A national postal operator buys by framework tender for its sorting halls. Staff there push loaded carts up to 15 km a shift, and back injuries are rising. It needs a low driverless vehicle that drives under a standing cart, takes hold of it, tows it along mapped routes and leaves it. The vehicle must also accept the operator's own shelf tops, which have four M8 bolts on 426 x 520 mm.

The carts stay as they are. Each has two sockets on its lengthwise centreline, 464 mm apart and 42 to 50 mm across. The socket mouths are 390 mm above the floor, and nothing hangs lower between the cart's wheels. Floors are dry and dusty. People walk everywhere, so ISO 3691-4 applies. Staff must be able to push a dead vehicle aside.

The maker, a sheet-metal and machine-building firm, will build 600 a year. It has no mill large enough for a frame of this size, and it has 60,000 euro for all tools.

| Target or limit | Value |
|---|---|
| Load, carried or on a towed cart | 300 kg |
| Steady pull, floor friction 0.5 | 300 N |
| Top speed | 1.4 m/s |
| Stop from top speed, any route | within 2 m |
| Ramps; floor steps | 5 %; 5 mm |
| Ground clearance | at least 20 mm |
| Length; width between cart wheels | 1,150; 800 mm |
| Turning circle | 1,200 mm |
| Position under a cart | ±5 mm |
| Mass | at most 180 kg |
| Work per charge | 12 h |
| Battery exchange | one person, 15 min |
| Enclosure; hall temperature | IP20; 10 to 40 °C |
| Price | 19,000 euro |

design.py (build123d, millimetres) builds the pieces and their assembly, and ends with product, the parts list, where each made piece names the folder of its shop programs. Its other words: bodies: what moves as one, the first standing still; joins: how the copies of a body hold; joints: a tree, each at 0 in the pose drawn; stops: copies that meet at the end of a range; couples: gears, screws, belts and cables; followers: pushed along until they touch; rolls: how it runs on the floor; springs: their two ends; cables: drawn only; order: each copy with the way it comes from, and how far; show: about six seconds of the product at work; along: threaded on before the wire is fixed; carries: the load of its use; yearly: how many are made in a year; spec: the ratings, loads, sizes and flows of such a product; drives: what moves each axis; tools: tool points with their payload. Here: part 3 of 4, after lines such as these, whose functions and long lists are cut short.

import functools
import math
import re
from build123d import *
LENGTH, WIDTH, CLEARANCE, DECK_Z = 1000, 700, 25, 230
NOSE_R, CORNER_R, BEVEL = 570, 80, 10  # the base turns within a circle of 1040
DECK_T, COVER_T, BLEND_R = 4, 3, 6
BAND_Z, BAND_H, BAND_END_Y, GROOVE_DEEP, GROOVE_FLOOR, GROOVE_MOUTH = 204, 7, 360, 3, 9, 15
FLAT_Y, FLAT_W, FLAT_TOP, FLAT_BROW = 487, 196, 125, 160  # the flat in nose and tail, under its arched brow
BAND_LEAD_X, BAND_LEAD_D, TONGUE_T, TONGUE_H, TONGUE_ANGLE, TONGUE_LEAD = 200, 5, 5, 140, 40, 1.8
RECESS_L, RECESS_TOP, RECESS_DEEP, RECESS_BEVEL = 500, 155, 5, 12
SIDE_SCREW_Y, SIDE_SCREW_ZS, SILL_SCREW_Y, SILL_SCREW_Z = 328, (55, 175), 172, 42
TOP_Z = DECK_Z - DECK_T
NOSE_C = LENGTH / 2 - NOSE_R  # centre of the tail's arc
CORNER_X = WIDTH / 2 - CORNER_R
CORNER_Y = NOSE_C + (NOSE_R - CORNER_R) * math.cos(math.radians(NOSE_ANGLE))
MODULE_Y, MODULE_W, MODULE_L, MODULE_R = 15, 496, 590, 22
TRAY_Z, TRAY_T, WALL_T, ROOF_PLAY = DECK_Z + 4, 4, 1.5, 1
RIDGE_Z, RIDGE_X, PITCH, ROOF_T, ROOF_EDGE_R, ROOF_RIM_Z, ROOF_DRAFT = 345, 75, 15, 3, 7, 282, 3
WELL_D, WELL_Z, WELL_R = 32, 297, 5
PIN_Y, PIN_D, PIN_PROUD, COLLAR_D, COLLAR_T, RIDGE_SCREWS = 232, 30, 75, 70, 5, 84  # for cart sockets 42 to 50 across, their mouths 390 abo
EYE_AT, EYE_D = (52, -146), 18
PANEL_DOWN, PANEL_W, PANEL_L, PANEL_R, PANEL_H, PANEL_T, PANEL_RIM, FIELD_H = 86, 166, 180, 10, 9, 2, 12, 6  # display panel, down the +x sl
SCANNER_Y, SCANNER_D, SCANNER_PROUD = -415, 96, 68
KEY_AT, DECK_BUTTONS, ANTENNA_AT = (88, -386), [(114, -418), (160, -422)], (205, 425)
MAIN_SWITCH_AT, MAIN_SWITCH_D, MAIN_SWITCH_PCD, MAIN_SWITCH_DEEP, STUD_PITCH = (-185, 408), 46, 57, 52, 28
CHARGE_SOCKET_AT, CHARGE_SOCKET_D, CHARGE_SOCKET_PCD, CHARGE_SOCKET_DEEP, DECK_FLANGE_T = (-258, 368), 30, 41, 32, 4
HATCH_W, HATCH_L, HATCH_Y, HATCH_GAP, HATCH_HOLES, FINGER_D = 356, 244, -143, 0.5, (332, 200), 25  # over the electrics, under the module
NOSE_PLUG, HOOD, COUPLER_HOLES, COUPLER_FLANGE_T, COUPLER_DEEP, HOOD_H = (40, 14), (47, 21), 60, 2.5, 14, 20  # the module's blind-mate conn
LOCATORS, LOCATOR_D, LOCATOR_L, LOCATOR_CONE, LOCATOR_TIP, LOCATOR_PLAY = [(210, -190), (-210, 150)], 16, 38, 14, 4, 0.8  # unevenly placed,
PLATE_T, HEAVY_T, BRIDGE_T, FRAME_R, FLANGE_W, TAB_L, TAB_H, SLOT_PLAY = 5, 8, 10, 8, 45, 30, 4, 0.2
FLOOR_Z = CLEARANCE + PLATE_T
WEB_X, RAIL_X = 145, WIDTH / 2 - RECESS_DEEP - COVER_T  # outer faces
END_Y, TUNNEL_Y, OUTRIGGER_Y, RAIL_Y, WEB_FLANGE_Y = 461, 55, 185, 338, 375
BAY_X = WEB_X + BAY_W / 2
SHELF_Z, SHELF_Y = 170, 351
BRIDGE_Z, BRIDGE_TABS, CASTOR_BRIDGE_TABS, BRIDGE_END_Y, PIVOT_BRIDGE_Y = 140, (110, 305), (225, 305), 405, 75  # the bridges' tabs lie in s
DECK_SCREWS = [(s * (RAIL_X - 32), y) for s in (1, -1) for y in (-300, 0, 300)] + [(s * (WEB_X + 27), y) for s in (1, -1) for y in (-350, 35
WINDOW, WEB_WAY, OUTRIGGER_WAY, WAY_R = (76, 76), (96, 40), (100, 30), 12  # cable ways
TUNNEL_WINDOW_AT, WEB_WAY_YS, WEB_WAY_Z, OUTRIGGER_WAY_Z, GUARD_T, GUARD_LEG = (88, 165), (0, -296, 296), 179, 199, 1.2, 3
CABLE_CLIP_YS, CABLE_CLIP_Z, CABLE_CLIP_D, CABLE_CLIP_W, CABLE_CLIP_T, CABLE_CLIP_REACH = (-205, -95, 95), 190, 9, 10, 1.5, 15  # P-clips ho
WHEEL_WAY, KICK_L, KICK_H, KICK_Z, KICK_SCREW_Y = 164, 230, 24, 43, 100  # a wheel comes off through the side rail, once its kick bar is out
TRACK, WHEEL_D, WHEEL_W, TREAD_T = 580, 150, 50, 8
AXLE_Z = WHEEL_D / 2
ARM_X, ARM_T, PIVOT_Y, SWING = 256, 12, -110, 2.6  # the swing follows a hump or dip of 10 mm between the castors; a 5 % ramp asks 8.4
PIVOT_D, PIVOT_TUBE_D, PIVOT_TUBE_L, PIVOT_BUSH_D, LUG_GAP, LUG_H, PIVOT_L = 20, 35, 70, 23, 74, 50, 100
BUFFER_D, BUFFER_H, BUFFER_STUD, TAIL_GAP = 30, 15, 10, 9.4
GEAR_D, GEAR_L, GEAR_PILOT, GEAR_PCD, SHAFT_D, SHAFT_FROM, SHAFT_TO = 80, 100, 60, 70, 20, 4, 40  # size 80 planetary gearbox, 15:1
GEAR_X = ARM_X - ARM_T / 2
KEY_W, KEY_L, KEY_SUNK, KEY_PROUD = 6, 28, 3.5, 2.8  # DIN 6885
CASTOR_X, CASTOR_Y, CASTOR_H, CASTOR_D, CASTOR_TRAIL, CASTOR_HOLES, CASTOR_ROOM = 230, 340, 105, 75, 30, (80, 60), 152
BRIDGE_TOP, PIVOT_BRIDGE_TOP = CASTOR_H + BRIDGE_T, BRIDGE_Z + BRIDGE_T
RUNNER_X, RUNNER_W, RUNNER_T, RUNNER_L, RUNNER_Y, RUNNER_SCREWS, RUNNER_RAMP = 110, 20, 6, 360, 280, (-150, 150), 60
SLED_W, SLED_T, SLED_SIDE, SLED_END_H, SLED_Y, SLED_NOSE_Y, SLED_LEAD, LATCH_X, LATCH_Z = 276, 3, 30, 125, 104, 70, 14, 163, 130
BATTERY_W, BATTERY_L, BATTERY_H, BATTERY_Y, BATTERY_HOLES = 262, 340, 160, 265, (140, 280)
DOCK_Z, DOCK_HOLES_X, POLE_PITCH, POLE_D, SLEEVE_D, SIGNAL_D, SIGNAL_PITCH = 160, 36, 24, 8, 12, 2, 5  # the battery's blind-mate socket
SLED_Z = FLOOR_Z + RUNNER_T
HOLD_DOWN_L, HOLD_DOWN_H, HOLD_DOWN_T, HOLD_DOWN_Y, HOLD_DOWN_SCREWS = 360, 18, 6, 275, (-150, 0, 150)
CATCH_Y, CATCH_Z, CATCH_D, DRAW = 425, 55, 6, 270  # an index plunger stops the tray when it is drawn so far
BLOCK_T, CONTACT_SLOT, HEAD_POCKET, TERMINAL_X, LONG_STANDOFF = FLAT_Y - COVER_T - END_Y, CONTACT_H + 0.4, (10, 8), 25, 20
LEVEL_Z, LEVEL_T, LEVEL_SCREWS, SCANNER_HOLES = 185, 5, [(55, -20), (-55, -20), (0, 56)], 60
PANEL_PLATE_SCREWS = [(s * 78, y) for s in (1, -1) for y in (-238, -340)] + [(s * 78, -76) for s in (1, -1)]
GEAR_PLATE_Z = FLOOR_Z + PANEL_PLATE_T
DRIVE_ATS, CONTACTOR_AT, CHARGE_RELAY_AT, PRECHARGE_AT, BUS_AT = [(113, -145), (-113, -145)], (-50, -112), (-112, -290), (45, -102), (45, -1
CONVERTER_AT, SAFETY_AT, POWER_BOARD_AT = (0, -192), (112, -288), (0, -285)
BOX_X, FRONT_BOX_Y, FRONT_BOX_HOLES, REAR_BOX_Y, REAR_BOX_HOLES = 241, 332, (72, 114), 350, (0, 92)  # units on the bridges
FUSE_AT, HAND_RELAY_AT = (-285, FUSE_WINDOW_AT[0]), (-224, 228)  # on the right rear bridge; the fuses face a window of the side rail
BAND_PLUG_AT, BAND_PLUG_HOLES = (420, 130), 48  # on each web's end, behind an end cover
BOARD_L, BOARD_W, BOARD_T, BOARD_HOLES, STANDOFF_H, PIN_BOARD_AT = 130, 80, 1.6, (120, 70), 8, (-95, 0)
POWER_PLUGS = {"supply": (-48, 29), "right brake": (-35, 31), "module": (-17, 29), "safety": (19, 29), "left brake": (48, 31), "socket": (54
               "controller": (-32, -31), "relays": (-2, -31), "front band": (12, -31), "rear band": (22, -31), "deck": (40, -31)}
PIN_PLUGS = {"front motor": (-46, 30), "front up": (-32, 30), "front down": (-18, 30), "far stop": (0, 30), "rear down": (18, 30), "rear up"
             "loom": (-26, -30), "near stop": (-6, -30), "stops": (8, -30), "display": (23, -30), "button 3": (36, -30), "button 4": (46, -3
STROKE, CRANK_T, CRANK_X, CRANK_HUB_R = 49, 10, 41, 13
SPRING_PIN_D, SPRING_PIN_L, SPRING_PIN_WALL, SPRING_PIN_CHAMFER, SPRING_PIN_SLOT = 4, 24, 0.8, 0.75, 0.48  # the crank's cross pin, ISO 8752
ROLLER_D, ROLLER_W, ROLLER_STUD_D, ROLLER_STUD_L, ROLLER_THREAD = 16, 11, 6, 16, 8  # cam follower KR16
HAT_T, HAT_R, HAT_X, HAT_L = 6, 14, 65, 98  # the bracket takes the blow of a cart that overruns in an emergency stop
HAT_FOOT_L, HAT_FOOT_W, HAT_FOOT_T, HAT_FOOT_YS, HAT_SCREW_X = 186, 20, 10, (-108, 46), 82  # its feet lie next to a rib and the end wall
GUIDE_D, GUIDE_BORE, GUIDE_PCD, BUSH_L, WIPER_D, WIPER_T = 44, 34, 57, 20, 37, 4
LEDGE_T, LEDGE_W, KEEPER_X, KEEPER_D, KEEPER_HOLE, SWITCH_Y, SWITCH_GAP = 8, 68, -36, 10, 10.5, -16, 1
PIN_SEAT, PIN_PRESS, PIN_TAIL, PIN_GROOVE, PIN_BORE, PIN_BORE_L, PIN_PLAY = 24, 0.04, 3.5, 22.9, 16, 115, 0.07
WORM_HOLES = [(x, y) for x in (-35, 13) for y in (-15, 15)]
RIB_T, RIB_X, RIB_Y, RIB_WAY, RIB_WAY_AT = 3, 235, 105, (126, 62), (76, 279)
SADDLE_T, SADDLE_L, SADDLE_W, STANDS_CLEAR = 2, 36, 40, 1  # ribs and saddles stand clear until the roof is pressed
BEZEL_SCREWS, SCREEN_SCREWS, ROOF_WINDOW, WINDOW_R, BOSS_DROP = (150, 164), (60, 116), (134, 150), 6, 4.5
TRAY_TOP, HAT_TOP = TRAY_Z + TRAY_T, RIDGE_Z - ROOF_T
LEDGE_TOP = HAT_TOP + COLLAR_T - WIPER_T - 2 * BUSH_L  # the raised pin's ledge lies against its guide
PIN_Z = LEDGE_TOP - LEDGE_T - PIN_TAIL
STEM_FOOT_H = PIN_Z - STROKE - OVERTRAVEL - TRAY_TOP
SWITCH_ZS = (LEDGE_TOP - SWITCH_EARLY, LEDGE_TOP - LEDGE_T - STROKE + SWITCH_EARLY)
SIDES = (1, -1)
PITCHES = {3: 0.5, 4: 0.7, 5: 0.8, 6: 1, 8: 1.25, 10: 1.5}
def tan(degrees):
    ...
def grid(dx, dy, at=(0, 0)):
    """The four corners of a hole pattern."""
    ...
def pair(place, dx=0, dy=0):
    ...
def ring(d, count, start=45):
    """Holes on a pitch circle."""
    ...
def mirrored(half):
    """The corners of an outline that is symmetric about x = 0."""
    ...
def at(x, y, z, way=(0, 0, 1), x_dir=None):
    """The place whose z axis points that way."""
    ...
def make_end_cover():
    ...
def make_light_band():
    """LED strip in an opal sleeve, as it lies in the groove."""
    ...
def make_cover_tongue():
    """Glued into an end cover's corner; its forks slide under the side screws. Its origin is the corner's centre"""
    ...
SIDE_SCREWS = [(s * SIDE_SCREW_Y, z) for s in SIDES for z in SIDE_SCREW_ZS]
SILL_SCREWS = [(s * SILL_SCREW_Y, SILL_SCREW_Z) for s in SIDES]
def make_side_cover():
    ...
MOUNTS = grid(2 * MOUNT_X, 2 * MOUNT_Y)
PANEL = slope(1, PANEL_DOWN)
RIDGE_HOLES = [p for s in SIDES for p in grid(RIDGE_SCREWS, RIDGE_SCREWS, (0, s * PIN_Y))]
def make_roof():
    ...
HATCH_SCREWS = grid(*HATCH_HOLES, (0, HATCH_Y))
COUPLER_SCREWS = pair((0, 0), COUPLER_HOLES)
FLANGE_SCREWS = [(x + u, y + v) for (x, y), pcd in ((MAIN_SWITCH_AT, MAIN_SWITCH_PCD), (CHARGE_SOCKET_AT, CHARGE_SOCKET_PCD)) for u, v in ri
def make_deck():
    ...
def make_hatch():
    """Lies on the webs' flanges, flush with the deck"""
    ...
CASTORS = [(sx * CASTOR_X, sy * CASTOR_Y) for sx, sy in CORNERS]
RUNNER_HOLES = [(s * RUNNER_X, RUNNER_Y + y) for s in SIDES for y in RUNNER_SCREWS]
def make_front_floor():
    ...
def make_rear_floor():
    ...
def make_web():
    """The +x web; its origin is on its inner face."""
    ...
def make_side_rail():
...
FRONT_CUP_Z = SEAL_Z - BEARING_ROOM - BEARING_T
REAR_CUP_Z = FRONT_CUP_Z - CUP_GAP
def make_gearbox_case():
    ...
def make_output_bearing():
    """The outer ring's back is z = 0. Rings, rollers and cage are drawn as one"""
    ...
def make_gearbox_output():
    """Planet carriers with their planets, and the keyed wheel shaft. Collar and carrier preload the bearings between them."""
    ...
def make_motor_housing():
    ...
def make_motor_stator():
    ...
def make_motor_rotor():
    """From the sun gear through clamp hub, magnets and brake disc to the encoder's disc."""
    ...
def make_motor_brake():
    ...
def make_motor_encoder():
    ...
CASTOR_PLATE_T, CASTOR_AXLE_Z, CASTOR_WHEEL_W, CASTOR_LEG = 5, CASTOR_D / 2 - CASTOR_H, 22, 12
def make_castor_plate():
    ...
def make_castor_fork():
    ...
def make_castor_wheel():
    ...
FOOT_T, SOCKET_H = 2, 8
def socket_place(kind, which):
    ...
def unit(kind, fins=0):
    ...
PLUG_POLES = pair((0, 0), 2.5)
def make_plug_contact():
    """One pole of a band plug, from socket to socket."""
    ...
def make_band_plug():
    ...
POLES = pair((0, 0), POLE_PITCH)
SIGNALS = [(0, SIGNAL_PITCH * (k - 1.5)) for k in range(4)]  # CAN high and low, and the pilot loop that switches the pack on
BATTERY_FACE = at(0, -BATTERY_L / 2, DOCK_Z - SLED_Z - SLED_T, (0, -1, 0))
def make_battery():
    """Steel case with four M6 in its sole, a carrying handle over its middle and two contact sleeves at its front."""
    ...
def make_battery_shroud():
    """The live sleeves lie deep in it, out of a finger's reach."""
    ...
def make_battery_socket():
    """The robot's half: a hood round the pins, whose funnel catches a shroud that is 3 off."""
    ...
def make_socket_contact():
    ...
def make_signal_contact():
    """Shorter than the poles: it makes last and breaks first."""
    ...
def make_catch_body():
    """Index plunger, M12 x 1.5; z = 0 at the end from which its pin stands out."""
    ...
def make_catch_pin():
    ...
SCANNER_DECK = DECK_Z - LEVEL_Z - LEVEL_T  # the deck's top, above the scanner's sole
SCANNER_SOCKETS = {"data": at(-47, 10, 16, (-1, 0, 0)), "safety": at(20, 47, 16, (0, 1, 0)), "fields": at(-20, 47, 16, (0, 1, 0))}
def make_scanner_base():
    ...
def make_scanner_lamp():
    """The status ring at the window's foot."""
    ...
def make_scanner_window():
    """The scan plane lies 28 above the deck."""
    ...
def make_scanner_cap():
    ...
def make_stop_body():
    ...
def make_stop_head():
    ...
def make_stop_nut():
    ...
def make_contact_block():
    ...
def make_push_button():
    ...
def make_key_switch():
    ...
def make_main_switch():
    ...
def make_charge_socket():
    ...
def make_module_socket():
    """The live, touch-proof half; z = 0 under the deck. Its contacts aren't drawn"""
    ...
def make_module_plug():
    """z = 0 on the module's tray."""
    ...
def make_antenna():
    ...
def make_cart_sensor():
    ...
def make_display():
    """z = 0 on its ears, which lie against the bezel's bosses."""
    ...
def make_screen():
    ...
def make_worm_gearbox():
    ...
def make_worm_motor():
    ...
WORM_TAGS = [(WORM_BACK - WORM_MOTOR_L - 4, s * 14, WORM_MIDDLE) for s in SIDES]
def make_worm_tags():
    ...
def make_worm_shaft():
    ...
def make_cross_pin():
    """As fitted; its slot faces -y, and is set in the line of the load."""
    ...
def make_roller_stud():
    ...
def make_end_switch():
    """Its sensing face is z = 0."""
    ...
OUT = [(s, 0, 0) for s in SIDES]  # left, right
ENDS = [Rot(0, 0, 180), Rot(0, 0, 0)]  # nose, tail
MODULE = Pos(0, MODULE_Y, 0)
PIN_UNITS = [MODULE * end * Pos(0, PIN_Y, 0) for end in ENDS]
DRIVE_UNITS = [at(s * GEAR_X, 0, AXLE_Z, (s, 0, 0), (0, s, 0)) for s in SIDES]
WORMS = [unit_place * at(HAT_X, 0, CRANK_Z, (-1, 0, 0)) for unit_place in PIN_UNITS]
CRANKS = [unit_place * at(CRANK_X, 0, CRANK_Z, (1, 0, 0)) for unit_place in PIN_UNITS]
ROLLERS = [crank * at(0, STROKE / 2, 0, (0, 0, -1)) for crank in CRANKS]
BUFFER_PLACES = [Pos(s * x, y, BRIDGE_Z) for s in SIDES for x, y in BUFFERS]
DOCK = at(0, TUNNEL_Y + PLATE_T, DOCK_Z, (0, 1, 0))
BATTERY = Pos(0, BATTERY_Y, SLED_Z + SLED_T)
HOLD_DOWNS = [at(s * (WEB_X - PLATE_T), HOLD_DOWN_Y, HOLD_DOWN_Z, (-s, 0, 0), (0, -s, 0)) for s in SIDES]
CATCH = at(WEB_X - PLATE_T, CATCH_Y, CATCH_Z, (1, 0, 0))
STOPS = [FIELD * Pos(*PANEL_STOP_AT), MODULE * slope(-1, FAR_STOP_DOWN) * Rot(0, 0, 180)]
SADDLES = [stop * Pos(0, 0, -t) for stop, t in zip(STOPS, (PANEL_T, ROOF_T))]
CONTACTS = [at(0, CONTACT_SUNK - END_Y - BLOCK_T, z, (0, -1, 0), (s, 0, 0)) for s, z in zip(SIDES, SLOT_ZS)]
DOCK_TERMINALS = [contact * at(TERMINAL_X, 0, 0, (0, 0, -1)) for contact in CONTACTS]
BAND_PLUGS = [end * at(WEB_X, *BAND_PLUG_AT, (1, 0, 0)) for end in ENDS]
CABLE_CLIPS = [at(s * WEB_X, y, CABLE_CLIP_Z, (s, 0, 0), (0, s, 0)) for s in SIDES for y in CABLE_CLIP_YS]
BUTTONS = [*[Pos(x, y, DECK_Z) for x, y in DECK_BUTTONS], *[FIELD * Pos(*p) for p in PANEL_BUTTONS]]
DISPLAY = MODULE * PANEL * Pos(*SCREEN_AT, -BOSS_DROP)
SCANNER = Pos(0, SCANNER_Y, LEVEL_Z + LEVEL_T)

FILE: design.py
UNIT_PLACES = {
    "left drive": Pos(*DRIVE_ATS[0], GEAR_PLATE_Z), "right drive": Pos(*DRIVE_ATS[1], GEAR_PLATE_Z),
    "main contactor": Pos(*CONTACTOR_AT, GEAR_PLATE_Z), "charge contactor": Pos(*CHARGE_RELAY_AT, GEAR_PLATE_Z) * Rot(0, 0, 90),
    "precharge": Pos(*PRECHARGE_AT, GEAR_PLATE_Z), "bus": Pos(*BUS_AT, GEAR_PLATE_Z), "converter": Pos(*CONVERTER_AT, GEAR_PLATE_Z), "safety": Pos(*SAFETY_AT, GEAR_PLATE_Z),
    "controller": Pos(-BOX_X, -FRONT_BOX_Y, PIVOT_BRIDGE_TOP), "speaker": Pos(BOX_X, -FRONT_BOX_Y, PIVOT_BRIDGE_TOP) * Rot(0, 0, 180),
    "wifi": Pos(BOX_X, REAR_BOX_Y, BRIDGE_TOP), "fuse": Pos(*FUSE_AT, BRIDGE_TOP), "hand contactor": Pos(*HAND_RELAY_AT, BRIDGE_TOP),
    "front plug": BAND_PLUGS[0], "rear plug": BAND_PLUGS[1],
}
FRONT_BOX_SCREWS = [p for s in SIDES for p in grid(*FRONT_BOX_HOLES, (-s * BOX_X, -FRONT_BOX_Y))]
POWER_BOARD = Pos(*POWER_BOARD_AT, GEAR_PLATE_Z + STANDOFF_H)
PIN_BOARD = MODULE * Pos(*PIN_BOARD_AT, TRAY_TOP + STANDOFF_H) * Rot(0, 0, 90)
BOARD_POSTS = [board * Pos(*p) for board in (POWER_BOARD, PIN_BOARD) for p in grid(*BOARD_HOLES)]
DOWNWARD = Rot(180, 0, 0)


def copies(shape, places):
    return [place * shape for place in places]


def upright(points, z):
    return [Pos(x, y, z) for x, y in points]


def on_each(parents, *places):
    return [parent * place for parent in parents for place in places]


if __name__ == "__main__":
    assembly = Compound(children=[
        Pos(0, 0, CLEARANCE) * make_front_floor(),  # Front floor-1
        Pos(0, 0, CLEARANCE) * make_rear_floor(),  # Rear floor-1
        *copies(make_web(), on_each(ENDS[::-1], Pos(WEB_X - PLATE_T, 0, 0))),  # Web
        *copies(make_side_rail(), on_each(ENDS, Pos(-RAIL_X, 0, 0))),  # Side rail
        *copies(make_tunnel_bulkhead(), on_each(ENDS, at(0, TUNNEL_Y + PLATE_T, 0, (0, -1, 0)))),  # Tunnel bulkhead
        Pos(0, -END_Y, 0) * make_nose_bulkhead(),  # Nose bulkhead-1
        *copies(make_outrigger(), [at(s * BAY_X, OUTRIGGER_Y + PLATE_T, 0, (0, -1, 0)) for s in SIDES]),  # Outrigger
        *copies(make_pivot_lug(), [at(s * (ARM_X + k * (LUG_GAP + HEAVY_T) / 2), PIVOT_Y, AXLE_Z, (1, 0, 0)) for s in SIDES for k in SIDES]),  # Pivot lug
        *copies(make_latch_post(), [at(0, END_Y - HEAVY_T / 2, 0, (0, -s, 0), (s, 0, 0)) for s in SIDES]),  # Latch post
        *copies(make_pivot_bridge(), [at(0, 0, BRIDGE_Z + BRIDGE_T / 2, (0, 0, -s), (s, 0, 0)) for s in SIDES]),  # Pivot bridge
        *copies(make_rear_castor_bridge(), [at(0, 0, CASTOR_H + BRIDGE_T / 2, (0, 0, s), (s, 0, 0)) for s in SIDES]),  # Rear castor bridge
        *copies(make_buffer_bridge(), [at(0, 0, BRIDGE_Z + BRIDGE_T / 2, (0, 0, s), (s, 0, 0)) for s in SIDES]),  # Buffer bridge
        *copies(make_front_mounting_post(), on_each([MODULE], *upright(MOUNTS[:2], PIVOT_BRIDGE_TOP))),  # Front mounting post
        *copies(make_mounting_post(), on_each([MODULE], *upright(MOUNTS[2:], BRIDGE_TOP))),  # Mounting post
        *copies(make_kick_bar(), on_each(ENDS[::-1], at(RAIL_X - PLATE_T, 0, KICK_Z, (-1, 0, 0)))),  # Kick bar

        *copies(screw("ISO10642", 5, 12), on_each(ENDS[::-1], *[at(RAIL_X - 0.02, s * KICK_SCREW_Y, KICK_Z, (1, 0, 0)) for s in SIDES])),  # Kick bar screw
        *copies(guard(WINDOW, PLATE_T), [at(x, -TUNNEL_Y - PLATE_T / 2, z, (0, -1, 0)) for x, z in mirrored([TUNNEL_WINDOW_AT])]),  # Window guard
        *copies(guard(WEB_WAY, PLATE_T), [at(s * (WEB_X - PLATE_T / 2), y, WEB_WAY_Z, (1, 0, 0)) for s in SIDES for y in WEB_WAY_YS[:2]]),  # Web guard
        *copies(guard(OUTRIGGER_WAY, PLATE_T), [at(s * BAY_X, OUTRIGGER_Y + PLATE_T / 2, OUTRIGGER_WAY_Z, (0, -1, 0)) for s in SIDES]),  # Outrigger guard
        *copies(make_cable_clip(), CABLE_CLIPS),  # Cable clip
        *copies(screw("ISO4762", 4, 8), on_each(CABLE_CLIPS, Pos(0, 0, FOOT_T))),  # Clip screw

        *copies(make_castor_plate(), upright(CASTORS, CASTOR_H)),  # Castor plate
        *copies(make_castor_fork(), upright(CASTORS, CASTOR_H)),  # Castor fork
        *copies(make_castor_wheel(), on_each(upright(CASTORS, CASTOR_H), *[at(0, CASTOR_TRAIL, CASTOR_AXLE_Z, way) for way in OUT])),  # Castor wheel
        *copies(screw("ISO4762", 8, 14), [Pos(x, y, CASTOR_H - CASTOR_PLATE_T) * DOWNWARD for c in CASTORS for x, y in grid(*CASTOR_HOLES, c)]),  # Castor bolt

        *copies(make_arm_plate(), [at(s * ARM_X, 0, AXLE_Z, (1, 0, 0)) for s in SIDES]),  # Arm plate
        *copies(make_pivot_tube(), [at(s * ARM_X, PIVOT_Y, AXLE_Z, (1, 0, 0)) for s in SIDES]),  # Pivot tube
        *copies(make_castor_seat(), [at(s * CASTOR_X, -CASTOR_Y, CASTOR_H + BRIDGE_T / 2, (0, 0, s), (s, 0, 0)) for s in SIDES]),  # Castor seat
        *copies(make_pivot_bush(), [at(s * ARM_X + k * PIVOT_TUBE_L / 2, PIVOT_Y, AXLE_Z, (k, 0, 0)) for s in SIDES for k in SIDES]),  # Pivot bush
        *copies(make_pivot_shaft(), [at(s * ARM_X, PIVOT_Y, AXLE_Z, (1, 0, 0)) for s in SIDES]),  # Pivot shaft
        *copies(circlip(CLIP_GROOVE), [at(s * (ARM_X + k * (CLIP_Z + 0.05)), PIVOT_Y, AXLE_Z, (s * k, 0, 0)) for s in SIDES for k in SIDES]),  # Circlip
        *copies(make_gearbox_case(), DRIVE_UNITS),  # Gearbox case
        *copies(make_gearbox_output(), DRIVE_UNITS),  # Gearbox output
        *copies(make_output_bearing(), on_each(DRIVE_UNITS, Pos(0, 0, FRONT_CUP_Z), Pos(0, 0, REAR_CUP_Z) * DOWNWARD)),  # Output bearing
        *copies(sleeve(BEARING_D, SHAFT_COLLAR_D, SEAL_W), on_each(DRIVE_UNITS, Pos(0, 0, SEAL_Z))),  # Output seal
        *copies(make_motor_housing(), DRIVE_UNITS),  # Motor housing
        *copies(make_motor_stator(), DRIVE_UNITS),  # Motor stator
        *copies(make_motor_rotor(), DRIVE_UNITS),  # Motor rotor
        *copies(sleeve(32, 15, 9), on_each(DRIVE_UNITS, Pos(0, 0, MOTOR_Z - 11))),  # Front motor bearing
        *copies(sleeve(26, 10, 8), on_each(DRIVE_UNITS, Pos(0, 0, BRAKE_Z))),  # Rear motor bearing
        *copies(make_motor_brake(), DRIVE_UNITS),  # Motor brake
        *copies(make_motor_encoder(), DRIVE_UNITS),  # Motor encoder
        *copies(screw("ISO7380", 6, 20), on_each(DRIVE_UNITS, *upright(ring(GEAR_PCD, 4), ARM_T))),  # Gearbox screw
        *copies(make_key(), on_each(DRIVE_UNITS, at(0, SHAFT_D / 2 - KEY_SUNK, KEY_Z, (0, 1, 0), (0, 0, 1)))),  # Key
        *copies(make_wheel_hub(), on_each(DRIVE_UNITS, Pos(0, 0, TRACK / 2 - GEAR_X) * Rot(0, 0, 90))),  # Wheel hub
        *copies(make_tread(), on_each(DRIVE_UNITS, Pos(0, 0, TRACK / 2 - GEAR_X))),  # Tread
        *copies(sleeve(30, 6.4, 3), on_each(DRIVE_UNITS, Pos(0, 0, SHAFT_TO + 1))),  # Wheel washer
        *copies(screw("ISO4762", 6, 16), on_each(DRIVE_UNITS, Pos(0, 0, SHAFT_TO + 4))),  # Wheel bolt
        *copies(make_buffer_stud(), BUFFER_PLACES),  # Buffer stud
        *copies(make_buffer(), BUFFER_PLACES),  # Buffer

        *copies(make_runner(), [Pos(s * RUNNER_X, RUNNER_Y, FLOOR_Z) for s in SIDES]),  # Runner
        *copies(screw("ISO10642", 4, 10), upright(RUNNER_HOLES, SLED_Z - 0.52)),  # Runner screw
        Pos(0, 0, SLED_Z) * make_battery_tray(),  # Battery tray-1
        BATTERY * make_battery(),  # Battery-1
        BATTERY * BATTERY_FACE * make_battery_shroud(),  # Battery shroud-1
        *copies(screw("ISO7380", 6, 10), [Pos(x, y, SLED_Z) * DOWNWARD for x, y in BATTERY_SCREWS]),  # Battery screw
        *copies(screw("ISO4762", 6, 12), [at(s * LATCH_X, END_Y + SLED_T, LATCH_Z, (0, 1, 0)) for s in SIDES]),  # Latch screw
        *copies(make_hold_down_rail(), HOLD_DOWNS),  # Hold-down rail
        *copies(screw("ISO10642", 4, 10), on_each(HOLD_DOWNS, *[Pos(x, 0, HOLD_DOWN_T - 0.02) for x in HOLD_DOWN_SCREWS])),  # Hold-down screw
        CATCH * make_catch_body(),  # Catch body-1
        CATCH * make_catch_pin(),  # Catch pin-1
        CATCH * Pos(0, 0, PLATE_T) * nut(12, 18, 6),  # Catch nut-1
        *copies(standoff(5, 8, LONG_STANDOFF, 8, 10), [at(x, END_Y + SLED_T, z, (0, 1, 0)) for x, z in FLAT_SCREWS]),  # Tail standoff
        *copies(nut(5, 8, 4.7), [at(x, END_Y, z, (0, -1, 0)) for x, z in FLAT_SCREWS]),  # Standoff nut
        DOCK * make_battery_socket(),  # Battery socket-1
        *copies(make_socket_contact(), on_each([DOCK], *upright(POLES, 0))),  # Socket contact
        *copies(make_signal_contact(), on_each([DOCK], *upright(SIGNALS, 0))),  # Signal contact
        *copies(screw("ISO4762", 4, 10), [at(s * DOCK_HOLES_X, TUNNEL_Y + PLATE_T + 4, DOCK_Z, (0, 1, 0)) for s in SIDES]),  # Socket screw

        Pos(0, 0, FLOOR_Z) * make_electrical_plate(),  # Electrical plate-1
        *copies(screw("ISO4762", 4, 12), upright(PANEL_PLATE_SCREWS, GEAR_PLATE_Z)),  # Plate screw
        *copies(unit("drive", 9), [UNIT_PLACES["left drive"], UNIT_PLACES["right drive"]]),  # Servo drive
        *copies(unit("contactor"), [UNIT_PLACES[f"{name} contactor"] for name in ("main", "charge", "hand")]),  # Contactor
        UNIT_PLACES["precharge"] * unit("precharge"),  # Precharge relay-1
        UNIT_PLACES["fuse"] * unit("fuse"),  # Fuse block-1
        UNIT_PLACES["bus"] * unit("bus"),  # Return bar-1
        UNIT_PLACES["converter"] * unit("converter", 5),  # Converter-1
        UNIT_PLACES["safety"] * unit("safety"),  # Safety controller-1
        UNIT_PLACES["controller"] * unit("controller", 8),  # Controller-1
        UNIT_PLACES["speaker"] * unit("speaker"),  # Speaker-1
        UNIT_PLACES["wifi"] * unit("wifi"),  # Wi-Fi client-1
        *copies(screw("ISO4762", 4, 8), upright(UNIT_SCREWS, GEAR_PLATE_Z + FOOT_T) + upright(FRONT_BOX_SCREWS, PIVOT_BRIDGE_TOP + FOOT_T) + upright(REAR_BOX_SCREWS, BRIDGE_TOP + FOOT_T)
                + on_each(BAND_PLUGS, *upright(pair((0, 0), dy=BAND_PLUG_HOLES), FOOT_T))),  # Unit screw
        *copies(make_band_plug(), BAND_PLUGS),  # Band plug
        *copies(make_plug_contact(), on_each(BAND_PLUGS, *upright(PLUG_POLES, 0))),  # Plug contact
        POWER_BOARD * make_power_board(),  # Power board-1
        PIN_BOARD * make_pin_board(),  # Pin board-1
        *copies(standoff(3, 5.5, STANDOFF_H, 6, 6), on_each(BOARD_POSTS, Pos(0, 0, -STANDOFF_H))),  # Board standoff
        *copies(screw("ISO4762", 3, 6), on_each(BOARD_POSTS, Pos(0, 0, BOARD_T))),  # Board screw

        at(0, -END_Y, 0, (0, -1, 0)) * make_charge_block(),  # Charge block-1
        *copies(make_charge_contact(), CONTACTS),  # Charge contact
        *copies(standoff(5, 8, LONG_STANDOFF, 8, 10), DOCK_TERMINALS),  # Dock terminal
        *copies(screw("ISO4762", 5, 8), on_each(DOCK_TERMINALS, Pos(0, 0, LONG_STANDOFF))),  # Terminal screw
        *copies(screw("ISO4762", 5, 18), [at(x, -END_Y, z, (0, 1, 0)) for x, z in CONTACT_SCREWS]),  # Contact screw
        *copies(screw("ISO4762", 5, 20), [at(x, HEAD_POCKET[1] - END_Y - BLOCK_T, z, (0, -1, 0)) for x, z in BLOCK_SCREWS]),  # Block screw
        Pos(0, SCANNER_Y, LEVEL_Z) * make_scanner_plate(),  # Scanner plate-1
        SCANNER * make_scanner_base(),  # Scanner base-1
        SCANNER * make_scanner_window(),  # Scanner window-1
        SCANNER * make_scanner_cap(),  # Scanner cap-1
        SCANNER * Pos(0, 0, SCANNER_DECK + 12) * make_scanner_lamp(),  # Scanner lamp-1
        *copies(screw("ISO4762", 4, 10), [SCANNER * Pos(x, y, -LEVEL_T) * DOWNWARD for x, y in grid(SCANNER_HOLES, SCANNER_HOLES)]),  # Scanner screw
        *copies(make_levelling_screw(), on_each([SCANNER], *upright(LEVEL_SCREWS, 0))),  # Levelling screw
        *copies(nut(5, 8, 4.7), [Pos(x, SCANNER_Y + y, z) for z in (LEVEL_Z - 4.7, SHELF_Z) for x, y in LEVEL_SCREWS]),  # Levelling nut

        *copies(make_end_cover(), ENDS),  # End cover
        *copies(make_cover_tongue(), on_each(ENDS, *[at(s * CORNER_X, CORNER_Y, sum(SIDE_SCREW_ZS) / 2, (0, 0, s), (s, 0, 0)) for s in SIDES])),  # Cover tongue
        *copies(make_light_band(), ENDS),  # Light band
        *copies(make_side_cover(), ENDS[::-1]),  # Side cover
        *copies(screw("ISO7380", 5, 14), [at(x, -FLAT_Y, z, (0, -1, 0)) for x, z in FLAT_SCREWS]),  # Nose screw
        *copies(screw("ISO7380", 5, 12), [at(x, FLAT_Y, z, (0, 1, 0)) for x, z in FLAT_SCREWS]),  # Tail screw
        *copies(screw("ISO7380", 5, 16), on_each(ENDS[::-1], *[at(WIDTH / 2 + 0.05, y, z, (1, 0, 0)) for y, z in SIDE_SCREWS])),  # Side screw
        *copies(screw("ISO7380", 5, 10), on_each(ENDS[::-1], *[at(WIDTH / 2 - RECESS_DEEP, y, z, (1, 0, 0)) for y, z in SILL_SCREWS])),  # Sill screw
        Pos(0, 0, TOP_Z) * make_deck(),  # Deck-1
        Pos(0, HATCH_Y, TOP_Z) * make_hatch(),  # Hatch-1
        *copies(screw("ISO10642", 4, 10), upright(DECK_SCREWS + HATCH_SCREWS, DECK_Z - 0.02)),  # Deck screw
        *copies(make_locating_pin(), on_each([MODULE], *upright(LOCATORS, DECK_Z))),  # Locating pin
        *copies(screw("ISO10642", 5, 16), on_each([MODULE], *[p * DOWNWARD for p in upright(LOCATORS, TOP_Z + 0.02)])),  # Locating screw
        MODULE * Pos(0, 0, TOP_Z) * make_module_socket(),  # Module socket-1
        MODULE * Pos(0, 0, TRAY_TOP) * make_module_plug(),  # Module plug-1
        *copies(screw("ISO4762", 4, 6), on_each([MODULE], *[p * DOWNWARD for p in upright(COUPLER_SCREWS, TOP_Z - COUPLER_FLANGE_T)], *upright(COUPLER_SCREWS, TRAY_TOP + COUPLER_FLANGE_T))),  # Coupler screw
        Pos(*KEY_AT, DECK_Z) * make_key_switch(),  # Key switch-1
        Pos(*KEY_AT, DECK_Z) * make_contact_block(),  # Key contacts-1
        Pos(*MAIN_SWITCH_AT, DECK_Z) * make_main_switch(),  # Main switch-1
        Pos(*CHARGE_SOCKET_AT, DECK_Z) * make_charge_socket(),  # Charge socket-1
        *copies(screw("ISO7380", 4, 8), upright(FLANGE_SCREWS, DECK_Z + DECK_FLANGE_T)),  # Flange screw
        Pos(*KEY_AT, TOP_Z - 5) * nut(22, 27, 5),  # Panel nut-1
        Pos(*ANTENNA_AT, DECK_Z) * make_antenna(),  # Antenna-1
        Pos(*ANTENNA_AT, TOP_Z - 4) * nut(12, 17, 4),  # Antenna nut-1
        *copies(make_push_button(), BUTTONS),  # Push button
        *copies(nut(19, 22, 3), [button * Pos(0, 0, -t - 3) for button, t in zip(BUTTONS, (DECK_T, DECK_T, PANEL_T, PANEL_T))]),  # Button nut

        MODULE * Pos(0, 0, TRAY_Z) * make_module_tray(),  # Module tray-1
        *copies(make_module_wall(), [MODULE * end * Pos(0, 0, TRAY_Z) for end in ENDS]),  # Module wall
        *copies(make_module_rib(), [MODULE * at(0, s * RIB_Y, 0, (0, -1, 0)) for s in SIDES]),  # Module rib
        *copies(guard(RIB_WAY, RIB_T), [MODULE * at(x, y, RIB_WAY_AT[1], (0, -1, 0)) for x, y in grid(2 * RIB_WAY_AT[0], 2 * RIB_Y)]),  # Rib guard
        *copies(make_spacer(), on_each([MODULE], *upright(MOUNTS, TRAY_TOP))),  # Spacer
        MODULE * make_roof(),  # Roof-1
        *copies(sleeve(24, 8.4, 2), on_each([MODULE], *upright(MOUNTS, WELL_Z))),  # Module washer
        *copies(screw("ISO7380", 8, 80), on_each([MODULE], *upright(MOUNTS, WELL_Z + 2))),  # Module bolt
        *copies(screw("ISO7380", 4, 8), on_each([MODULE], *upright(RIDGE_HOLES, RIDGE_Z))),  # Ridge screw
        MODULE * PANEL * make_bezel(),  # Bezel-1
        *copies(screw("TAPPING", 2.9, 9.5), on_each([MODULE * PANEL], *[p * DOWNWARD for p in upright(grid(*BEZEL_SCREWS), -ROOF_T)])),  # Bezel screw
        DISPLAY * make_display(),  # Display-1
        DISPLAY * make_screen(),  # Screen-1
        *copies(screw("TAPPING", 2.9, 9.5), on_each([DISPLAY], *[p * DOWNWARD for p in upright(grid(*SCREEN_SCREWS), -1.6)])),  # Display screw
        *copies(make_stop_body(), STOPS),  # Stop body
        *copies(make_stop_head(), STOPS),  # Stop head
        *copies(make_stop_saddle(), SADDLES),  # Stop saddle
        *copies(make_stop_nut(), on_each(SADDLES, Pos(0, 0, PANEL_T - SADDLE_T))),  # Stop nut
        *copies(make_contact_block(), on_each(STOPS, Rot(0, 0, 90))),  # Stop contacts
        MODULE * Pos(*EYE_AT, RIDGE_Z) * make_cart_sensor(),  # Cart sensor-1
        MODULE * Pos(*EYE_AT, HAT_TOP - 4) * nut(EYE_D, 24, 4),  # Sensor nut-1

        *copies(make_pin_bracket(), on_each(PIN_UNITS, Pos(0, 0, TRAY_TOP))),  # Pin bracket
        *copies(make_bracket_foot(), on_each(PIN_UNITS, *[Pos(0, y, TRAY_TOP) for y in HAT_FOOT_YS])),  # Bracket foot
        *copies(screw("ISO7380", 6, 16), on_each([MODULE], *[p * DOWNWARD for p in upright(HAT_FEET, TRAY_Z)])),  # Bracket screw
        *copies(make_pin_guide(), on_each(PIN_UNITS, Pos(0, 0, HAT_TOP))),  # Pin guide
        *copies(sleeve(GUIDE_BORE, PIN_D, BUSH_L), on_each(PIN_UNITS, Pos(0, 0, LEDGE_TOP), Pos(0, 0, LEDGE_TOP + BUSH_L))),  # Pin bush
        *copies(sleeve(WIPER_D, PIN_D, WIPER_T), on_each(PIN_UNITS, Pos(0, 0, LEDGE_TOP + 2 * BUSH_L))),  # Wiper
        *copies(screw("ISO10642", 4, 10), on_each(PIN_UNITS, *upright(ring(GUIDE_PCD, 4), HAT_TOP + COLLAR_T - 0.02))),  # Guide screw
        *copies(make_pin(), on_each(PIN_UNITS, Pos(0, 0, PIN_Z))),  # Pin
        *copies(make_ledge(), on_each(PIN_UNITS, Pos(0, 0, PIN_Z + PIN_TAIL))),  # Ledge
        *copies(circlip(PIN_GROOVE), on_each(PIN_UNITS, Pos(0, 0, PIN_Z + PIN_TAIL - CLIP_T))),  # Pin circlip
        *copies(make_keeper_rod(), on_each(PIN_UNITS, Pos(KEEPER_X, 0, TRAY_TOP))),  # Keeper rod
        *copies(make_pin_spring(), on_each(PIN_UNITS, Pos(0, 0, TRAY_TOP + STEM_FOOT_H))),  # Pin spring
        *copies(make_spring_stem(), on_each(PIN_UNITS, Pos(0, 0, TRAY_TOP))),  # Spring stem
        *copies(screw("ISO7380", 5, 16), on_each([MODULE], *[p * DOWNWARD for p in upright(STEM_SCREWS, TRAY_Z)])),  # Stem screw
        *copies(make_worm_gearbox(), WORMS),  # Worm gearbox
        *copies(make_worm_motor(), WORMS),  # Worm motor
        *copies(make_worm_tags(), WORMS),  # Worm tags
        *copies(make_worm_shaft(), WORMS),  # Worm shaft
        *copies(screw("ISO10642", 4, 12), on_each(WORMS, *upright(WORM_HOLES, HAT_T - 0.02))),  # Worm screw
        *copies(make_crank(), CRANKS),  # Crank
        *copies(make_cross_pin(), on_each(CRANKS, at(SPRING_PIN_L / 2, 0, CRANK_T / 2, (1, 0, 0), (0, 0, 1)))),  # Cross pin
        *copies(make_roller_stud(), ROLLERS),  # Roller stud
        *copies(sleeve(ROLLER_D, 8.1, ROLLER_W), on_each(ROLLERS, Pos(0, 0, 0.6))),  # Roller
        *copies(nut(6, 10, 5.2), on_each(ROLLERS, Pos(0, 0, -CRANK_T) * DOWNWARD)),  # Roller nut
        *copies(make_end_switch(), on_each(PIN_UNITS, *[at(SWITCH_X, SWITCH_Y, z, (-1, 0, 0)) for z in SWITCH_ZS])),  # End switch
        *copies(nut(8, 13, 4), on_each(PIN_UNITS, *[at(-HAT_X, SWITCH_Y, z, (-1, 0, 0)) for z in SWITCH_ZS])),  # Switch nut
    ])


# ================================================================ Cables

RED, BLACK, ORANGE, GREEN, GREY, YELLOW, VIOLET = (f"{colour} plastic" for colour in ("#c0281e", "#18181a", "#e8761c", "#2e8b4a", "#8a8d91", "#e3c21b", "#6a3d9a"))
BEND = 3.6  # radius, in diameters


def cable(d, finish, start, way, end, body="frame"):
    """Start and end are places whose z axes point out of their terminals. The way names, leg by leg, the coordinates that
    the cable runs to; a bare letter is the end's. Only its start moves with the body."""
    corners = [start.position]
    for leg in way.split():
        corner = list(corners[-1])
        for letter, value in re.findall("([xyz])([^xyz]*)", leg):
            axis = "xyz".index(letter)
            corner[axis] = float(value) if value else tuple(end.position)[axis]
        corners.append(Vector(corner))
    corners.append(end.position)
    ways = [(b - a).normalized() for a, b in zip(corners, corners[1:])]
    points = [(corners[0], ways[0])]
    for corner, before, after in zip(corners[1:], ways, ways[1:]):
        reach = BEND * d * tan(before.get_angle(after) / 2)
        points += [(corner - before * reach, before), (corner + after * reach, after)]
    points.append((corners[-1], ways[-1]))
    if body != "frame":
        del points[1:3]  # a free loop, for the suspension's travel
    return {"d": d, "finish": finish, "through": [[body if k == 0 else "frame", [round(v, 2) for v in p], [round(v, 3) for v in w]] for k, (p, w) in enumerate(points)]}


def terminal(name, which, side=0):
    """On an electrical unit; two wires on one terminal lie to either side."""
    return UNIT_PLACES[name] * socket_place(name.split()[-1], which) * Pos(0, 2.8 * side, SOCKET_H)


def power_plug(name, along=0):
    return POWER_BOARD * Pos(*POWER_PLUGS[name], BOARD_T) * Pos(along, 0)

def pin_plug(name):
    return PIN_BOARD * Pos(*PIN_PLUGS[name], BOARD_T)


def motor_plug(k, name):
    return DRIVE_UNITS[k] * at(0, PLUG_TOP, MOTOR_PLUGS[name], (0, 1, 0))


def under(place, z, dx=0, dy=0):
    return at(place[0] + dx, place[1] + dy, z, (0, 0, -1))


def clipped(side, rise, start, end):
    """Two legs of a way: to a web's outer face, and along it through the P-clips, so far above their middle."""
    return f"x{side * (WEB_X + CABLE_CLIP_T + CABLE_CLIP_D / 2)}y{start}z{CABLE_CLIP_Z + CABLE_CLIP_REACH + rise} y{end}"


def band_lead(k):
    return ENDS[k] * at(BAND_LEAD_X, NOSE_C + math.sqrt((NOSE_R - GROOVE_DEEP) ** 2 - BAND_LEAD_X ** 2), BAND_Z, (0, -1, 0))


def motor_tag(k, tag):
    return WORMS[k] * Pos(WORM_TAGS[tag]) * at(-4, 0, 0, (-1, 0, 0))


def switch_lead(k, which):
    return PIN_UNITS[k] * at(SWITCH_X - 35, SWITCH_Y, SWITCH_ZS[which], (-1, 0, 0))


BATTERY_POLES = [at(s * POLE_PITCH / 2, TUNNEL_Y + PLATE_T - 12, DOCK_Z, (0, -1, 0)) for s in SIDES]
BATTERY_DATA = at(0, TUNNEL_Y + PLATE_T - 12, DOCK_Z, (0, -1, 0))
SWITCH_STUDS = [under(MAIN_SWITCH_AT, DECK_Z - MAIN_SWITCH_DEEP, s * STUD_PITCH / 2) for s in SIDES]
SOCKET_LEADS = dict(zip(("plus", "minus", "coil", "signals"), [under(CHARGE_SOCKET_AT, DECK_Z - CHARGE_SOCKET_DEEP, *p) for p in grid(14, 14)]))
COUPLER_BELOW = [under((0, MODULE_Y), TOP_Z - COUPLER_DEEP, s * 10) for s in SIDES]
COUPLER_ABOVE = [Pos(s * 10, MODULE_Y, TRAY_TOP + HOOD_H) for s in SIDES]
DOCK_POLES = [post * Pos(0, 0, LONG_STANDOFF + 5) for post in DOCK_TERMINALS[::-1]]
STOP_LEADS = on_each(STOPS, at(-19, 5, -39, (-1, 0, 0)))

CABLES = [
    # 48 V
    cable(7, RED, BATTERY_POLES[1], "y20 x-205z205 xy", terminal("fuse", "battery")),
    cable(7, RED, terminal("fuse", "switch"), "z205 xyz140", SWITCH_STUDS[1]),
    cable(7, RED, SWITCH_STUDS[0], "z140 xyz207", terminal("fuse", "in")),
    cable(7, RED, terminal("fuse", "out"), "z196 y180 x-212y125z193 x-200y0z190 x-120 xy", terminal("main contactor", "in")),
    cable(7, BLACK, BATTERY_POLES[0], "y15 x66z136 y-70 x84y-98 xy", terminal("bus", "battery")),
    cable(5, RED, terminal("main contactor", "out", 1), "z160 xy", terminal("left drive", "plus", -1)),
    cable(5, RED, terminal("main contactor", "out", -1), "z160 y x", terminal("right drive", "plus")),
    cable(5, BLACK, terminal("left drive", "minus"), "z170 y-215 x y", terminal("bus", "drives", -1)),
    cable(5, BLACK, terminal("right drive", "minus"), "z170 x5 y x", terminal("bus", "drives", 1)),
    cable(3, RED, terminal("fuse", "tap"), f"z188 x-215y200z209 y175 {clipped(-1, 2.6, 125, -228)} y-262z194 x-100 xyz110", terminal("converter", "plus", -1)),
    cable(3, BLACK, terminal("converter", "minus"), "z90 x-5 y x", terminal("bus", "converter")),
    cable(3, RED, terminal("converter", "plus", 1), "z90 x80 xy", terminal("precharge", "in")),
    cable(3, RED, terminal("precharge", "out"), "z155 xy", terminal("left drive", "plus", 1)),
    # Charging
    cable(5, RED, DOCK_POLES[0], "y z140 x", terminal("charge contactor", "out", -1)),
    cable(5, RED, terminal("charge contactor", "in"), f"z178 x-151y-266z184 {clipped(-1, -1.6, -228, 135)} x-200y172 x-212y197z200 x-250y205z213 xy", terminal("fuse", "charge", -1)),
    cable(5, BLACK, DOCK_POLES[1], "y-345 x-20z105 xy", terminal("bus", "dock")),
    cable(5, RED, SOCKET_LEADS["plus"], "z150 xyz210", terminal("hand contactor", "out")),
    cable(5, RED, terminal("hand contactor", "in"), "z215 xy", terminal("fuse", "charge", 1)),
    cable(5, BLACK, SOCKET_LEADS["minus"], "z165 y200z190 y178z188 x-205y125z183 x-150y40z180 x-72y-60z172 xy", terminal("bus", "socket")),
    cable(3, GREY, SOCKET_LEADS["coil"], "z xy360 yz205", terminal("hand contactor", "coil")),
    cable(4, GREY, SOCKET_LEADS["signals"], "z155 x-230y125z210 xyz75", power_plug("socket")),
    cable(3, GREY, power_plug("relays", -4), "z115 xy", terminal("charge contactor", "coil")),
    cable(3, RED, power_plug("relays"), "z145 xy", terminal("charge contactor", "out", 1)),
    cable(3, GREY, power_plug("relays", 4), "z85 xy", terminal("precharge", "coil")),
    cable(4, VIOLET, BATTERY_DATA, "y15 x-128y-130 yz", terminal("controller", "battery")),
    # Wheel motors
    cable(7, ORANGE, motor_plug(0, "power"), "z170 xy", terminal("left drive", "motor"), "left arm"),
    cable(7, ORANGE, motor_plug(1, "power"), "z170 xy", terminal("right drive", "motor"), "right arm"),
    cable(5, GREEN, motor_plug(0, "encoder"), "z186 xy", terminal("left drive", "encoder"), "left arm"),
    cable(5, GREEN, motor_plug(1, "encoder"), "z186 xy", terminal("right drive", "encoder"), "right arm"),
    cable(4, GREY, motor_plug(0, "brake"), "z150 x75y-90 xy", power_plug("left brake"), "left arm"),
    cable(4, GREY, motor_plug(1, "brake"), "z150 x-75y-90 xy", power_plug("right brake"), "right arm"),
    # Stop circuit
    cable(5, YELLOW, terminal("safety", "stops"), "z194 y-120 xyz185", COUPLER_BELOW[0]),
    cable(5, YELLOW, COUPLER_ABOVE[0], "z280 xy", pin_plug("stops")),
    cable(5, YELLOW, pin_plug("near stop"), "z y", STOP_LEADS[0]),
    cable(5, YELLOW, pin_plug("far stop"), "z y-30 x-85 y", STOP_LEADS[1]),
    cable(5, YELLOW, SCANNER * SCANNER_SOCKETS["safety"], "y x", terminal("safety", "scanner")),
    cable(5, YELLOW, SCANNER * SCANNER_SOCKETS["fields"], "y x", terminal("safety", "fields")),
    cable(4, GREEN, terminal("left drive", "speed"), "z152 x131y-160 y-215z165 xy", terminal("safety", "left speed")),
    cable(4, GREEN, terminal("right drive", "speed"), "z190 x-80y-150 x100y-225z176 xy", terminal("safety", "right speed")),
    cable(5, GREEN, terminal("controller", "safety"), "x-120 x-60yz199 x", terminal("safety", "mode")),
    cable(4, YELLOW, terminal("safety", "coil"), "z185 xyz115", terminal("main contactor", "coil")),
    cable(3, YELLOW, terminal("safety", "feedback"), "z160 xyz120", terminal("main contactor", "mirror")),
    cable(4, YELLOW, terminal("safety", "enable"), "z165 x70 y x", terminal("left drive", "enable", -1)),
    cable(4, YELLOW, terminal("left drive", "enable", 1), "z175 y-180 x y", terminal("right drive", "enable")),
    cable(7, GREY, power_plug("safety"), "z175 xy", terminal("safety", "supply")),
    # 24 V and signals in the base
    cable(5, GREY, terminal("converter", "out"), "z100 x-85 y x", power_plug("supply")),
    cable(7, GREY, power_plug("controller"), "z90 yz", terminal("controller", "board")),
    cable(5, VIOLET, terminal("controller", "can"), "x-110 xy-220 y", terminal("right drive", "can in")),
    cable(5, VIOLET, terminal("right drive", "can out"), "z180 x", terminal("left drive", "can in")),
    cable(6, GREEN, terminal("controller", "scanner"), "x-115 yz", SCANNER * SCANNER_SOCKETS["data"]),
    cable(5, GREEN, terminal("controller", "wifi"), f"x125 x151y-270 {clipped(1, -2, -228, 130)} x205y180z200 xy", terminal("wifi", "lan")),
    cable(4, BLACK, terminal("wifi", "aerial"), "z180 x175 y x", under(ANTENNA_AT, DECK_Z - 16)),
    cable(4, GREY, terminal("controller", "speaker"), "x110 x160yz", terminal("speaker", "in")),
    cable(4, GREY, power_plug("front band"), "z195 x-180y z", terminal("front plug", "in")),
    cable(4, GREY, power_plug("rear band"), f"z195 x125y-275 x151y-262 {clipped(1, 2.5, -232, 120)} x215y175z209 x265y z", terminal("rear plug", "in")),
    cable(3, BLACK, terminal("front plug", "out"), "x z", band_lead(0)),
    cable(3, BLACK, terminal("rear plug", "out"), "x y450z", band_lead(1)),
    cable(5, GREY, power_plug("deck", 6), "z x", at(KEY_AT[0] + 5, KEY_AT[1] + 19, DECK_Z - 39, (0, 1, 0))),
    cable(4, GREY, power_plug("deck", -8), "z175 xy", under(DECK_BUTTONS[0], DECK_Z - 37)),
    cable(4, GREY, power_plug("deck", -2), "z75 x20y-341z179 x100 xy-315 yz175", under(DECK_BUTTONS[1], DECK_Z - 37)),
    # Towing module
    cable(6, GREY, power_plug("module"), "z140 x-75y x", COUPLER_BELOW[1]),
    cable(6, GREY, COUPLER_ABOVE[1], "z285 xy", pin_plug("loom")),
    cable(2, RED, pin_plug("front motor") * Pos(-2, 0), "z xy-95", motor_tag(0, 0)),
    cable(2, BLACK, pin_plug("front motor") * Pos(2, 0), "z x", motor_tag(0, 1)),
    cable(2, RED, pin_plug("rear motor") * Pos(-2, 0), "z x-70 y95 x", motor_tag(1, 0)),
    cable(2, BLACK, pin_plug("rear motor") * Pos(2, 0), "z280 y100 x z", motor_tag(1, 1)),
    cable(4, BLACK, pin_plug("front up"), "z265 x-70 y-55 x115 z y", switch_lead(0, 0)),
    cable(4, BLACK, pin_plug("front down"), "z275 x100y-75 x125y-130 yz", switch_lead(0, 1)),
    cable(4, BLACK, pin_plug("rear up"), "z265 x-90 y x-120 z", switch_lead(1, 0)),
    cable(4, BLACK, pin_plug("rear down"), "z285 y z", switch_lead(1, 1)),
    cable(4, BLACK, pin_plug("cart sensor"), "z270 x y", MODULE * under(EYE_AT, RIDGE_Z - 45)),
    cable(4, GREY, pin_plug("display"), "z y95 x", DISPLAY * at(0, SCREEN_SCREWS[1] / 2 + 4, -4.6, (0, 1, 0))),
    cable(4, GREY, pin_plug("button 3"), "z x170 y15 x", BUTTONS[2] * at(0, -1.4, -34.5, (0, -1, 0))),
    cable(4, GREY, pin_plug("button 4"), "z xy90", BUTTONS[3] * at(0, 1.4, -34.5, (0, 1, 0))),
]


# ================================================================ Product

def n(piece, *numbers):
    """Names of copies."""
    return [f"{piece}-{k}" for k in numbers]


def every(piece, count):
    return n(piece, *range(1, count + 1))


def share(piece, each, k):
    """The copies that belong to the k-th of several like units."""
    return n(piece, *range(each * (k - 1) + 1, each * k + 1))


def thread(d, start, end, male=False, pitch=None):
    return {"male": male, "d": d, "pitch": pitch or PITCHES[d], "from": list(start), "to": list(end)}


def made(name, material, finish, **more):
    return {name: {"folder": re.sub("[ -]", "_", name.lower()), "material": material, "finish": finish, **more}}


def bought(name, sold_as, finish, grams, material="steel", threads=()):
    return {name: {"bought": sold_as, "material": material, "finish": finish, "grams": grams, **({"threads": list(threads)} if threads else {})}}


def barrel(d, pitch, deep):
    return [thread(d, (0, 0, -0.5), (0, 0, -deep), True, pitch)]


def bore(d, pitch, high):
    return [thread(d, (0, 0, 0), (0, 0, high), False, pitch)]


def put(names, way=(0, 0, 1), travel=60):
    return {"put": [names] if isinstance(names, str) else names, "from": list(way), "travel": travel}


def first(names):
    return {"put": [names] if isinstance(names, str) else names}


STEEL, STRONG_STEEL, FRAME_PAINT, SKIN = "mild steel S235", "structural steel S355", "#4a4d52 paint", "#2c2e30 plastic"
DRIVE_UNIT = "wheel drive unit: servo motor 48 V 400 W 3000 rpm, brake 24 V 2 N m, 1024-line sine-cosine safety encoder PL d, planetary gearbox 80, 15:1, wheel-rated output in two taper roller bearings, 2500 N on the shaft"
CASTOR = "twin-wheel swivel castor 75 polyurethane, plate 100 x 85, 105 high, 200 kg"
WORM = "worm gear motor 24 V 30 rpm, 6 N m at 2 A, 66 x 46, shaft 12 mm with 4 mm cross hole"
STOP = "emergency stop button 22 mm, 40 mm head, twist release, 2 NC"
SCANNER_UNIT = "safety laser scanner PL d, 24 V 7 W, 270 degrees, two OSSD outputs, 8 protective fields to 3 m chosen by three dual-channel inputs, ranging to 30 m by Ethernet"
KEY_SWITCH = "key switch 22 mm with locating lug, 3 positions, 2 NO + 1 NC, 3 A"
DISPLAY_UNIT = "colour display 24 V 2 W, RS-485"
POWER_SOCKET = "blind-mate battery connector, pin half in a hood, 2 poles 100 A and 4 signal pins, floats 2.5 mm"
PACK = "LiFePO4 battery pack 48 V 40 Ah with touch-proof socket, its own 80 A fuse, thermistors, and a protection board (BMS) with shunt, CAN and pilot input"
COUPLER = "blind-mate panel connector, 10 poles 8 A, floats 1 mm, {} half"
PLUNGER = "index plunger M12 x 1.5, pin 6 mm, with knob"
ROLLER = "cam follower KR16, 16 x 11, stud M6 x 16"
BUFFER = "rubber stop buffer 30 x 15, stud M8 x 10"
COUPLING = "keyed two-pole plug coupling with mounting foot, 24 V 6 A"
EDGING = "edge guard strip, PVC, for {} mm sheet, cut to length"
LONG_STANDOFF_UNIT = "male-female hexagon standoff M5 x 20 + 8, 8 across flats, brass"
FRAME = ["Front floor", "Rear floor", "Side rail", "Tunnel bulkhead", "Outrigger", "Pivot lug", "Latch post", "Pivot bridge", "Buffer bridge", "Rear castor bridge", "Front mounting post", "Mounting post"]
# Screws on castors, arms, wheels and pin units have a locking patch (DIN 267-28).
STANDARD = {
    "Castor bolt": "ISO4762 M8x14", "Gearbox screw": "ISO7380 M6x20", "Wheel bolt": "ISO4762 M6x16", "Roller nut": "ISO4032 M6", "Coupler screw": "ISO4762 M4x6",
    "Runner screw": "ISO10642 M4x10", "Battery screw": "ISO7380 M6x10", "Latch screw": "ISO4762 M6x12", "Socket screw": "ISO4762 M4x10", "Plate screw": "ISO4762 M4x12", "Unit screw": "ISO4762 M4x8",
    "Board screw": "ISO4762 M3x6", "Contact screw": "ISO4762 M5x18", "Block screw": "ISO4762 M5x20", "Scanner screw": "ISO4762 M4x10", "Levelling screw": "ISO4017 M5x30", "Levelling nut": "ISO4032 M5", "Standoff nut": "ISO4032 M5",
    "Nose screw": "ISO7380 M5x14", "Tail screw": "ISO7380 M5x12", "Side screw": "ISO7380 M5x16", "Sill screw": "ISO7380 M5x10", "Module bolt": "ISO7380 M8x80", "Ridge screw": "ISO7380 M4x8", "Bezel screw": "TAPPING 2.9x9.5",
    "Display screw": "TAPPING 2.9x9.5", "Bracket screw": "ISO7380 M6x16", "Guide screw": "ISO10642 M4x10", "Stem screw": "ISO7380 M5x16", "Worm screw": "ISO10642 M4x12",
    "Clip screw": "ISO4762 M4x8", "Locating screw": "ISO10642 M5x16", "Switch nut": "ISO4035 M8x1", "Kick bar screw": "ISO10642 M5x12", "Hold-down screw": "ISO10642 M4x10", "Terminal screw": "ISO4762 M5x8",
}
PIECES = [
    *[made(name, STEEL, FRAME_PAINT) for name in FRAME],
    made("Nose bulkhead", STEEL, FRAME_PAINT, threads=[thread(5, (x, END_Y + SCANNER_Y + y, SHELF_Z), (x, END_Y + SCANNER_Y + y, SHELF_Z - PLATE_T)) for x, y in LEVEL_SCREWS]),
    made("Web", STEEL, FRAME_PAINT, threads=[thread(12, (0, CATCH_Y, CATCH_Z), (PLATE_T, CATCH_Y, CATCH_Z), pitch=1.5)]),
    *[made(name, STEEL, "zinc steel") for name in ("Arm plate", "Pivot tube", "Castor seat", "Battery tray", "Hold-down rail", "Kick bar", "Crank", "Ledge", "Stop saddle", "Bracket foot")],
    made("Pin bracket", STRONG_STEEL, "zinc steel", threads=[thread(8, (-HAT_X, SWITCH_Y, z - TRAY_TOP), (HAT_T - HAT_X, SWITCH_Y, z - TRAY_TOP), pitch=1) for z in SWITCH_ZS]),
    *[made(name, "free-cutting steel 11SMnPb30", "zinc steel") for name in ("Keeper rod", "Locating pin")],
    made("Pivot shaft", "alloy steel 42CrMo4", "blackened steel"),
    made("Wheel hub", "ductile iron", "grey paint"),
    made("Tread", "TPU", "#d9a520 plastic"),
    made("Runner", "acetal (POM)", "white plastic"),
    made("Electrical plate", "aluminium 5052-H32", "aluminium"),
    made("Scanner plate", "aluminium 5052-H32", "aluminium"),
    made("Power board", "FR4", "green plastic"),
    made("Pin board", "FR4", "green plastic"),
    made("Charge block", "acetal (POM)", "black plastic"),
    made("Charge contact", "copper", "nickel"),
    *[made(name, "ABS", SKIN) for name in ("End cover", "Side cover", "Cover tongue")],
    *[made(name, STEEL, "#38393b paint") for name in ("Deck", "Hatch")],
    *[made(name, STRONG_STEEL, "#303133 paint") for name in ("Module tray", "Module rib")],
    made("Module wall", STEEL, "#303133 paint"),
    made("Spacer", "aluminium 6061-T6", "aluminium"),
    made("Roof", "ABS", "#b4b6b9 paint"),
    made("Bezel", "ABS", "#1e1f21 plastic"),
    made("Pin guide", "aluminium 6061-T6", "aluminium"),
    made("Pin", "steel C45", "chrome"),
    made("Pin spring", "spring steel", "steel"),
    made("Spring stem", "acetal (POM)", "white plastic"),
    *[{name: {"bought": size, "finish": "zinc steel"}} for name, size in STANDARD.items()],
    {"Deck screw": {"bought": "ISO10642 M4x10", "finish": "blackened steel"}, "Flange screw": {"bought": "ISO7380 M4x8", "finish": "blackened steel"}},
    bought("Castor plate", CASTOR, "zinc steel", 520), bought("Castor fork", CASTOR, "zinc steel", 520), bought("Castor wheel", CASTOR, "#d9a520 plastic", 280, "polyurethane on steel"),
    bought("Pivot bush", "flanged composite bush 20 x 23 x 16.5, flange 30", "bronze", 16, "mild steel strip with sintered bronze and PTFE lining"),
    bought("Circlip", "shaft circlip DIN 471 20 x 1.2, groove 19 x 1.3", "blackened steel", 1.3, "spring steel"),
    bought("Pin circlip", "shaft circlip DIN 471 24 x 1.2, groove 22.9 x 1.3", "blackened steel", 1.8, "spring steel"),
    bought("Gearbox case", DRIVE_UNIT, "blackened steel", 1500, threads=[thread(6, (x, y, 0), (x, y, -12)) for x, y in ring(GEAR_PCD, 4)]),
    bought("Gearbox output", DRIVE_UNIT, "steel", 790, threads=[thread(6, (0, 0, SHAFT_TO), (0, 0, SHAFT_TO - 18))]),
    bought("Output bearing", DRIVE_UNIT, "steel", 110), bought("Output seal", DRIVE_UNIT, "black rubber", 8, "rubber NBR"),
    bought("Motor housing", DRIVE_UNIT, "black paint", 360, "aluminium"), bought("Motor stator", DRIVE_UNIT, "copper", 620), bought("Motor rotor", DRIVE_UNIT, "steel", 520),
    bought("Front motor bearing", DRIVE_UNIT, "steel", 30), bought("Rear motor bearing", DRIVE_UNIT, "steel", 19),
    bought("Motor brake", DRIVE_UNIT, "steel", 450), bought("Motor encoder", DRIVE_UNIT, "red plastic", 90, "PA6"),
    bought("Key", "parallel key DIN6885 A 6 x 6 x 28, steel C45", "steel", 7.6, "steel C45"),
    bought("Wheel washer", "heavy washer 6.4 x 30 x 3", "zinc steel", 16), bought("Module washer", "large washer ISO7093 M8, 24 x 2", "zinc steel", 6),
    bought("Buffer stud", BUFFER, "zinc steel", 15, threads=[thread(8, (0, 0, 0), (0, 0, BUFFER_STUD), True)]), bought("Buffer", BUFFER, "black rubber", 11, "rubber NR"),
    bought("Battery", PACK, "#1f6f8b paint", 19000, threads=[thread(6, (x, y, 0), (x, y, 10)) for x, y in grid(*BATTERY_HOLES)]), bought("Battery shroud", PACK, "grey plastic", 20, "PA6"),
    bought("Battery socket", POWER_SOCKET, "grey plastic", 70, "PA6"), bought("Socket contact", POWER_SOCKET, "copper", 20, "copper"), bought("Signal contact", POWER_SOCKET, "brass", 1, "brass"),
    bought("Catch body", PLUNGER, "zinc steel", 20, threads=[thread(12, (0, 0, 0), (0, 0, 20), True, 1.5)]), bought("Catch pin", PLUNGER, "black plastic", 14),
    bought("Catch nut", "thin nut ISO8675 M12 x 1.5", "zinc steel", 8, threads=bore(12, 1.5, 6)),
    bought("Module socket", COUPLER.format("touch-proof socket"), "black plastic", 28, "PA6"), bought("Module plug", COUPLER.format("pin"), "black plastic", 24, "PA6"),
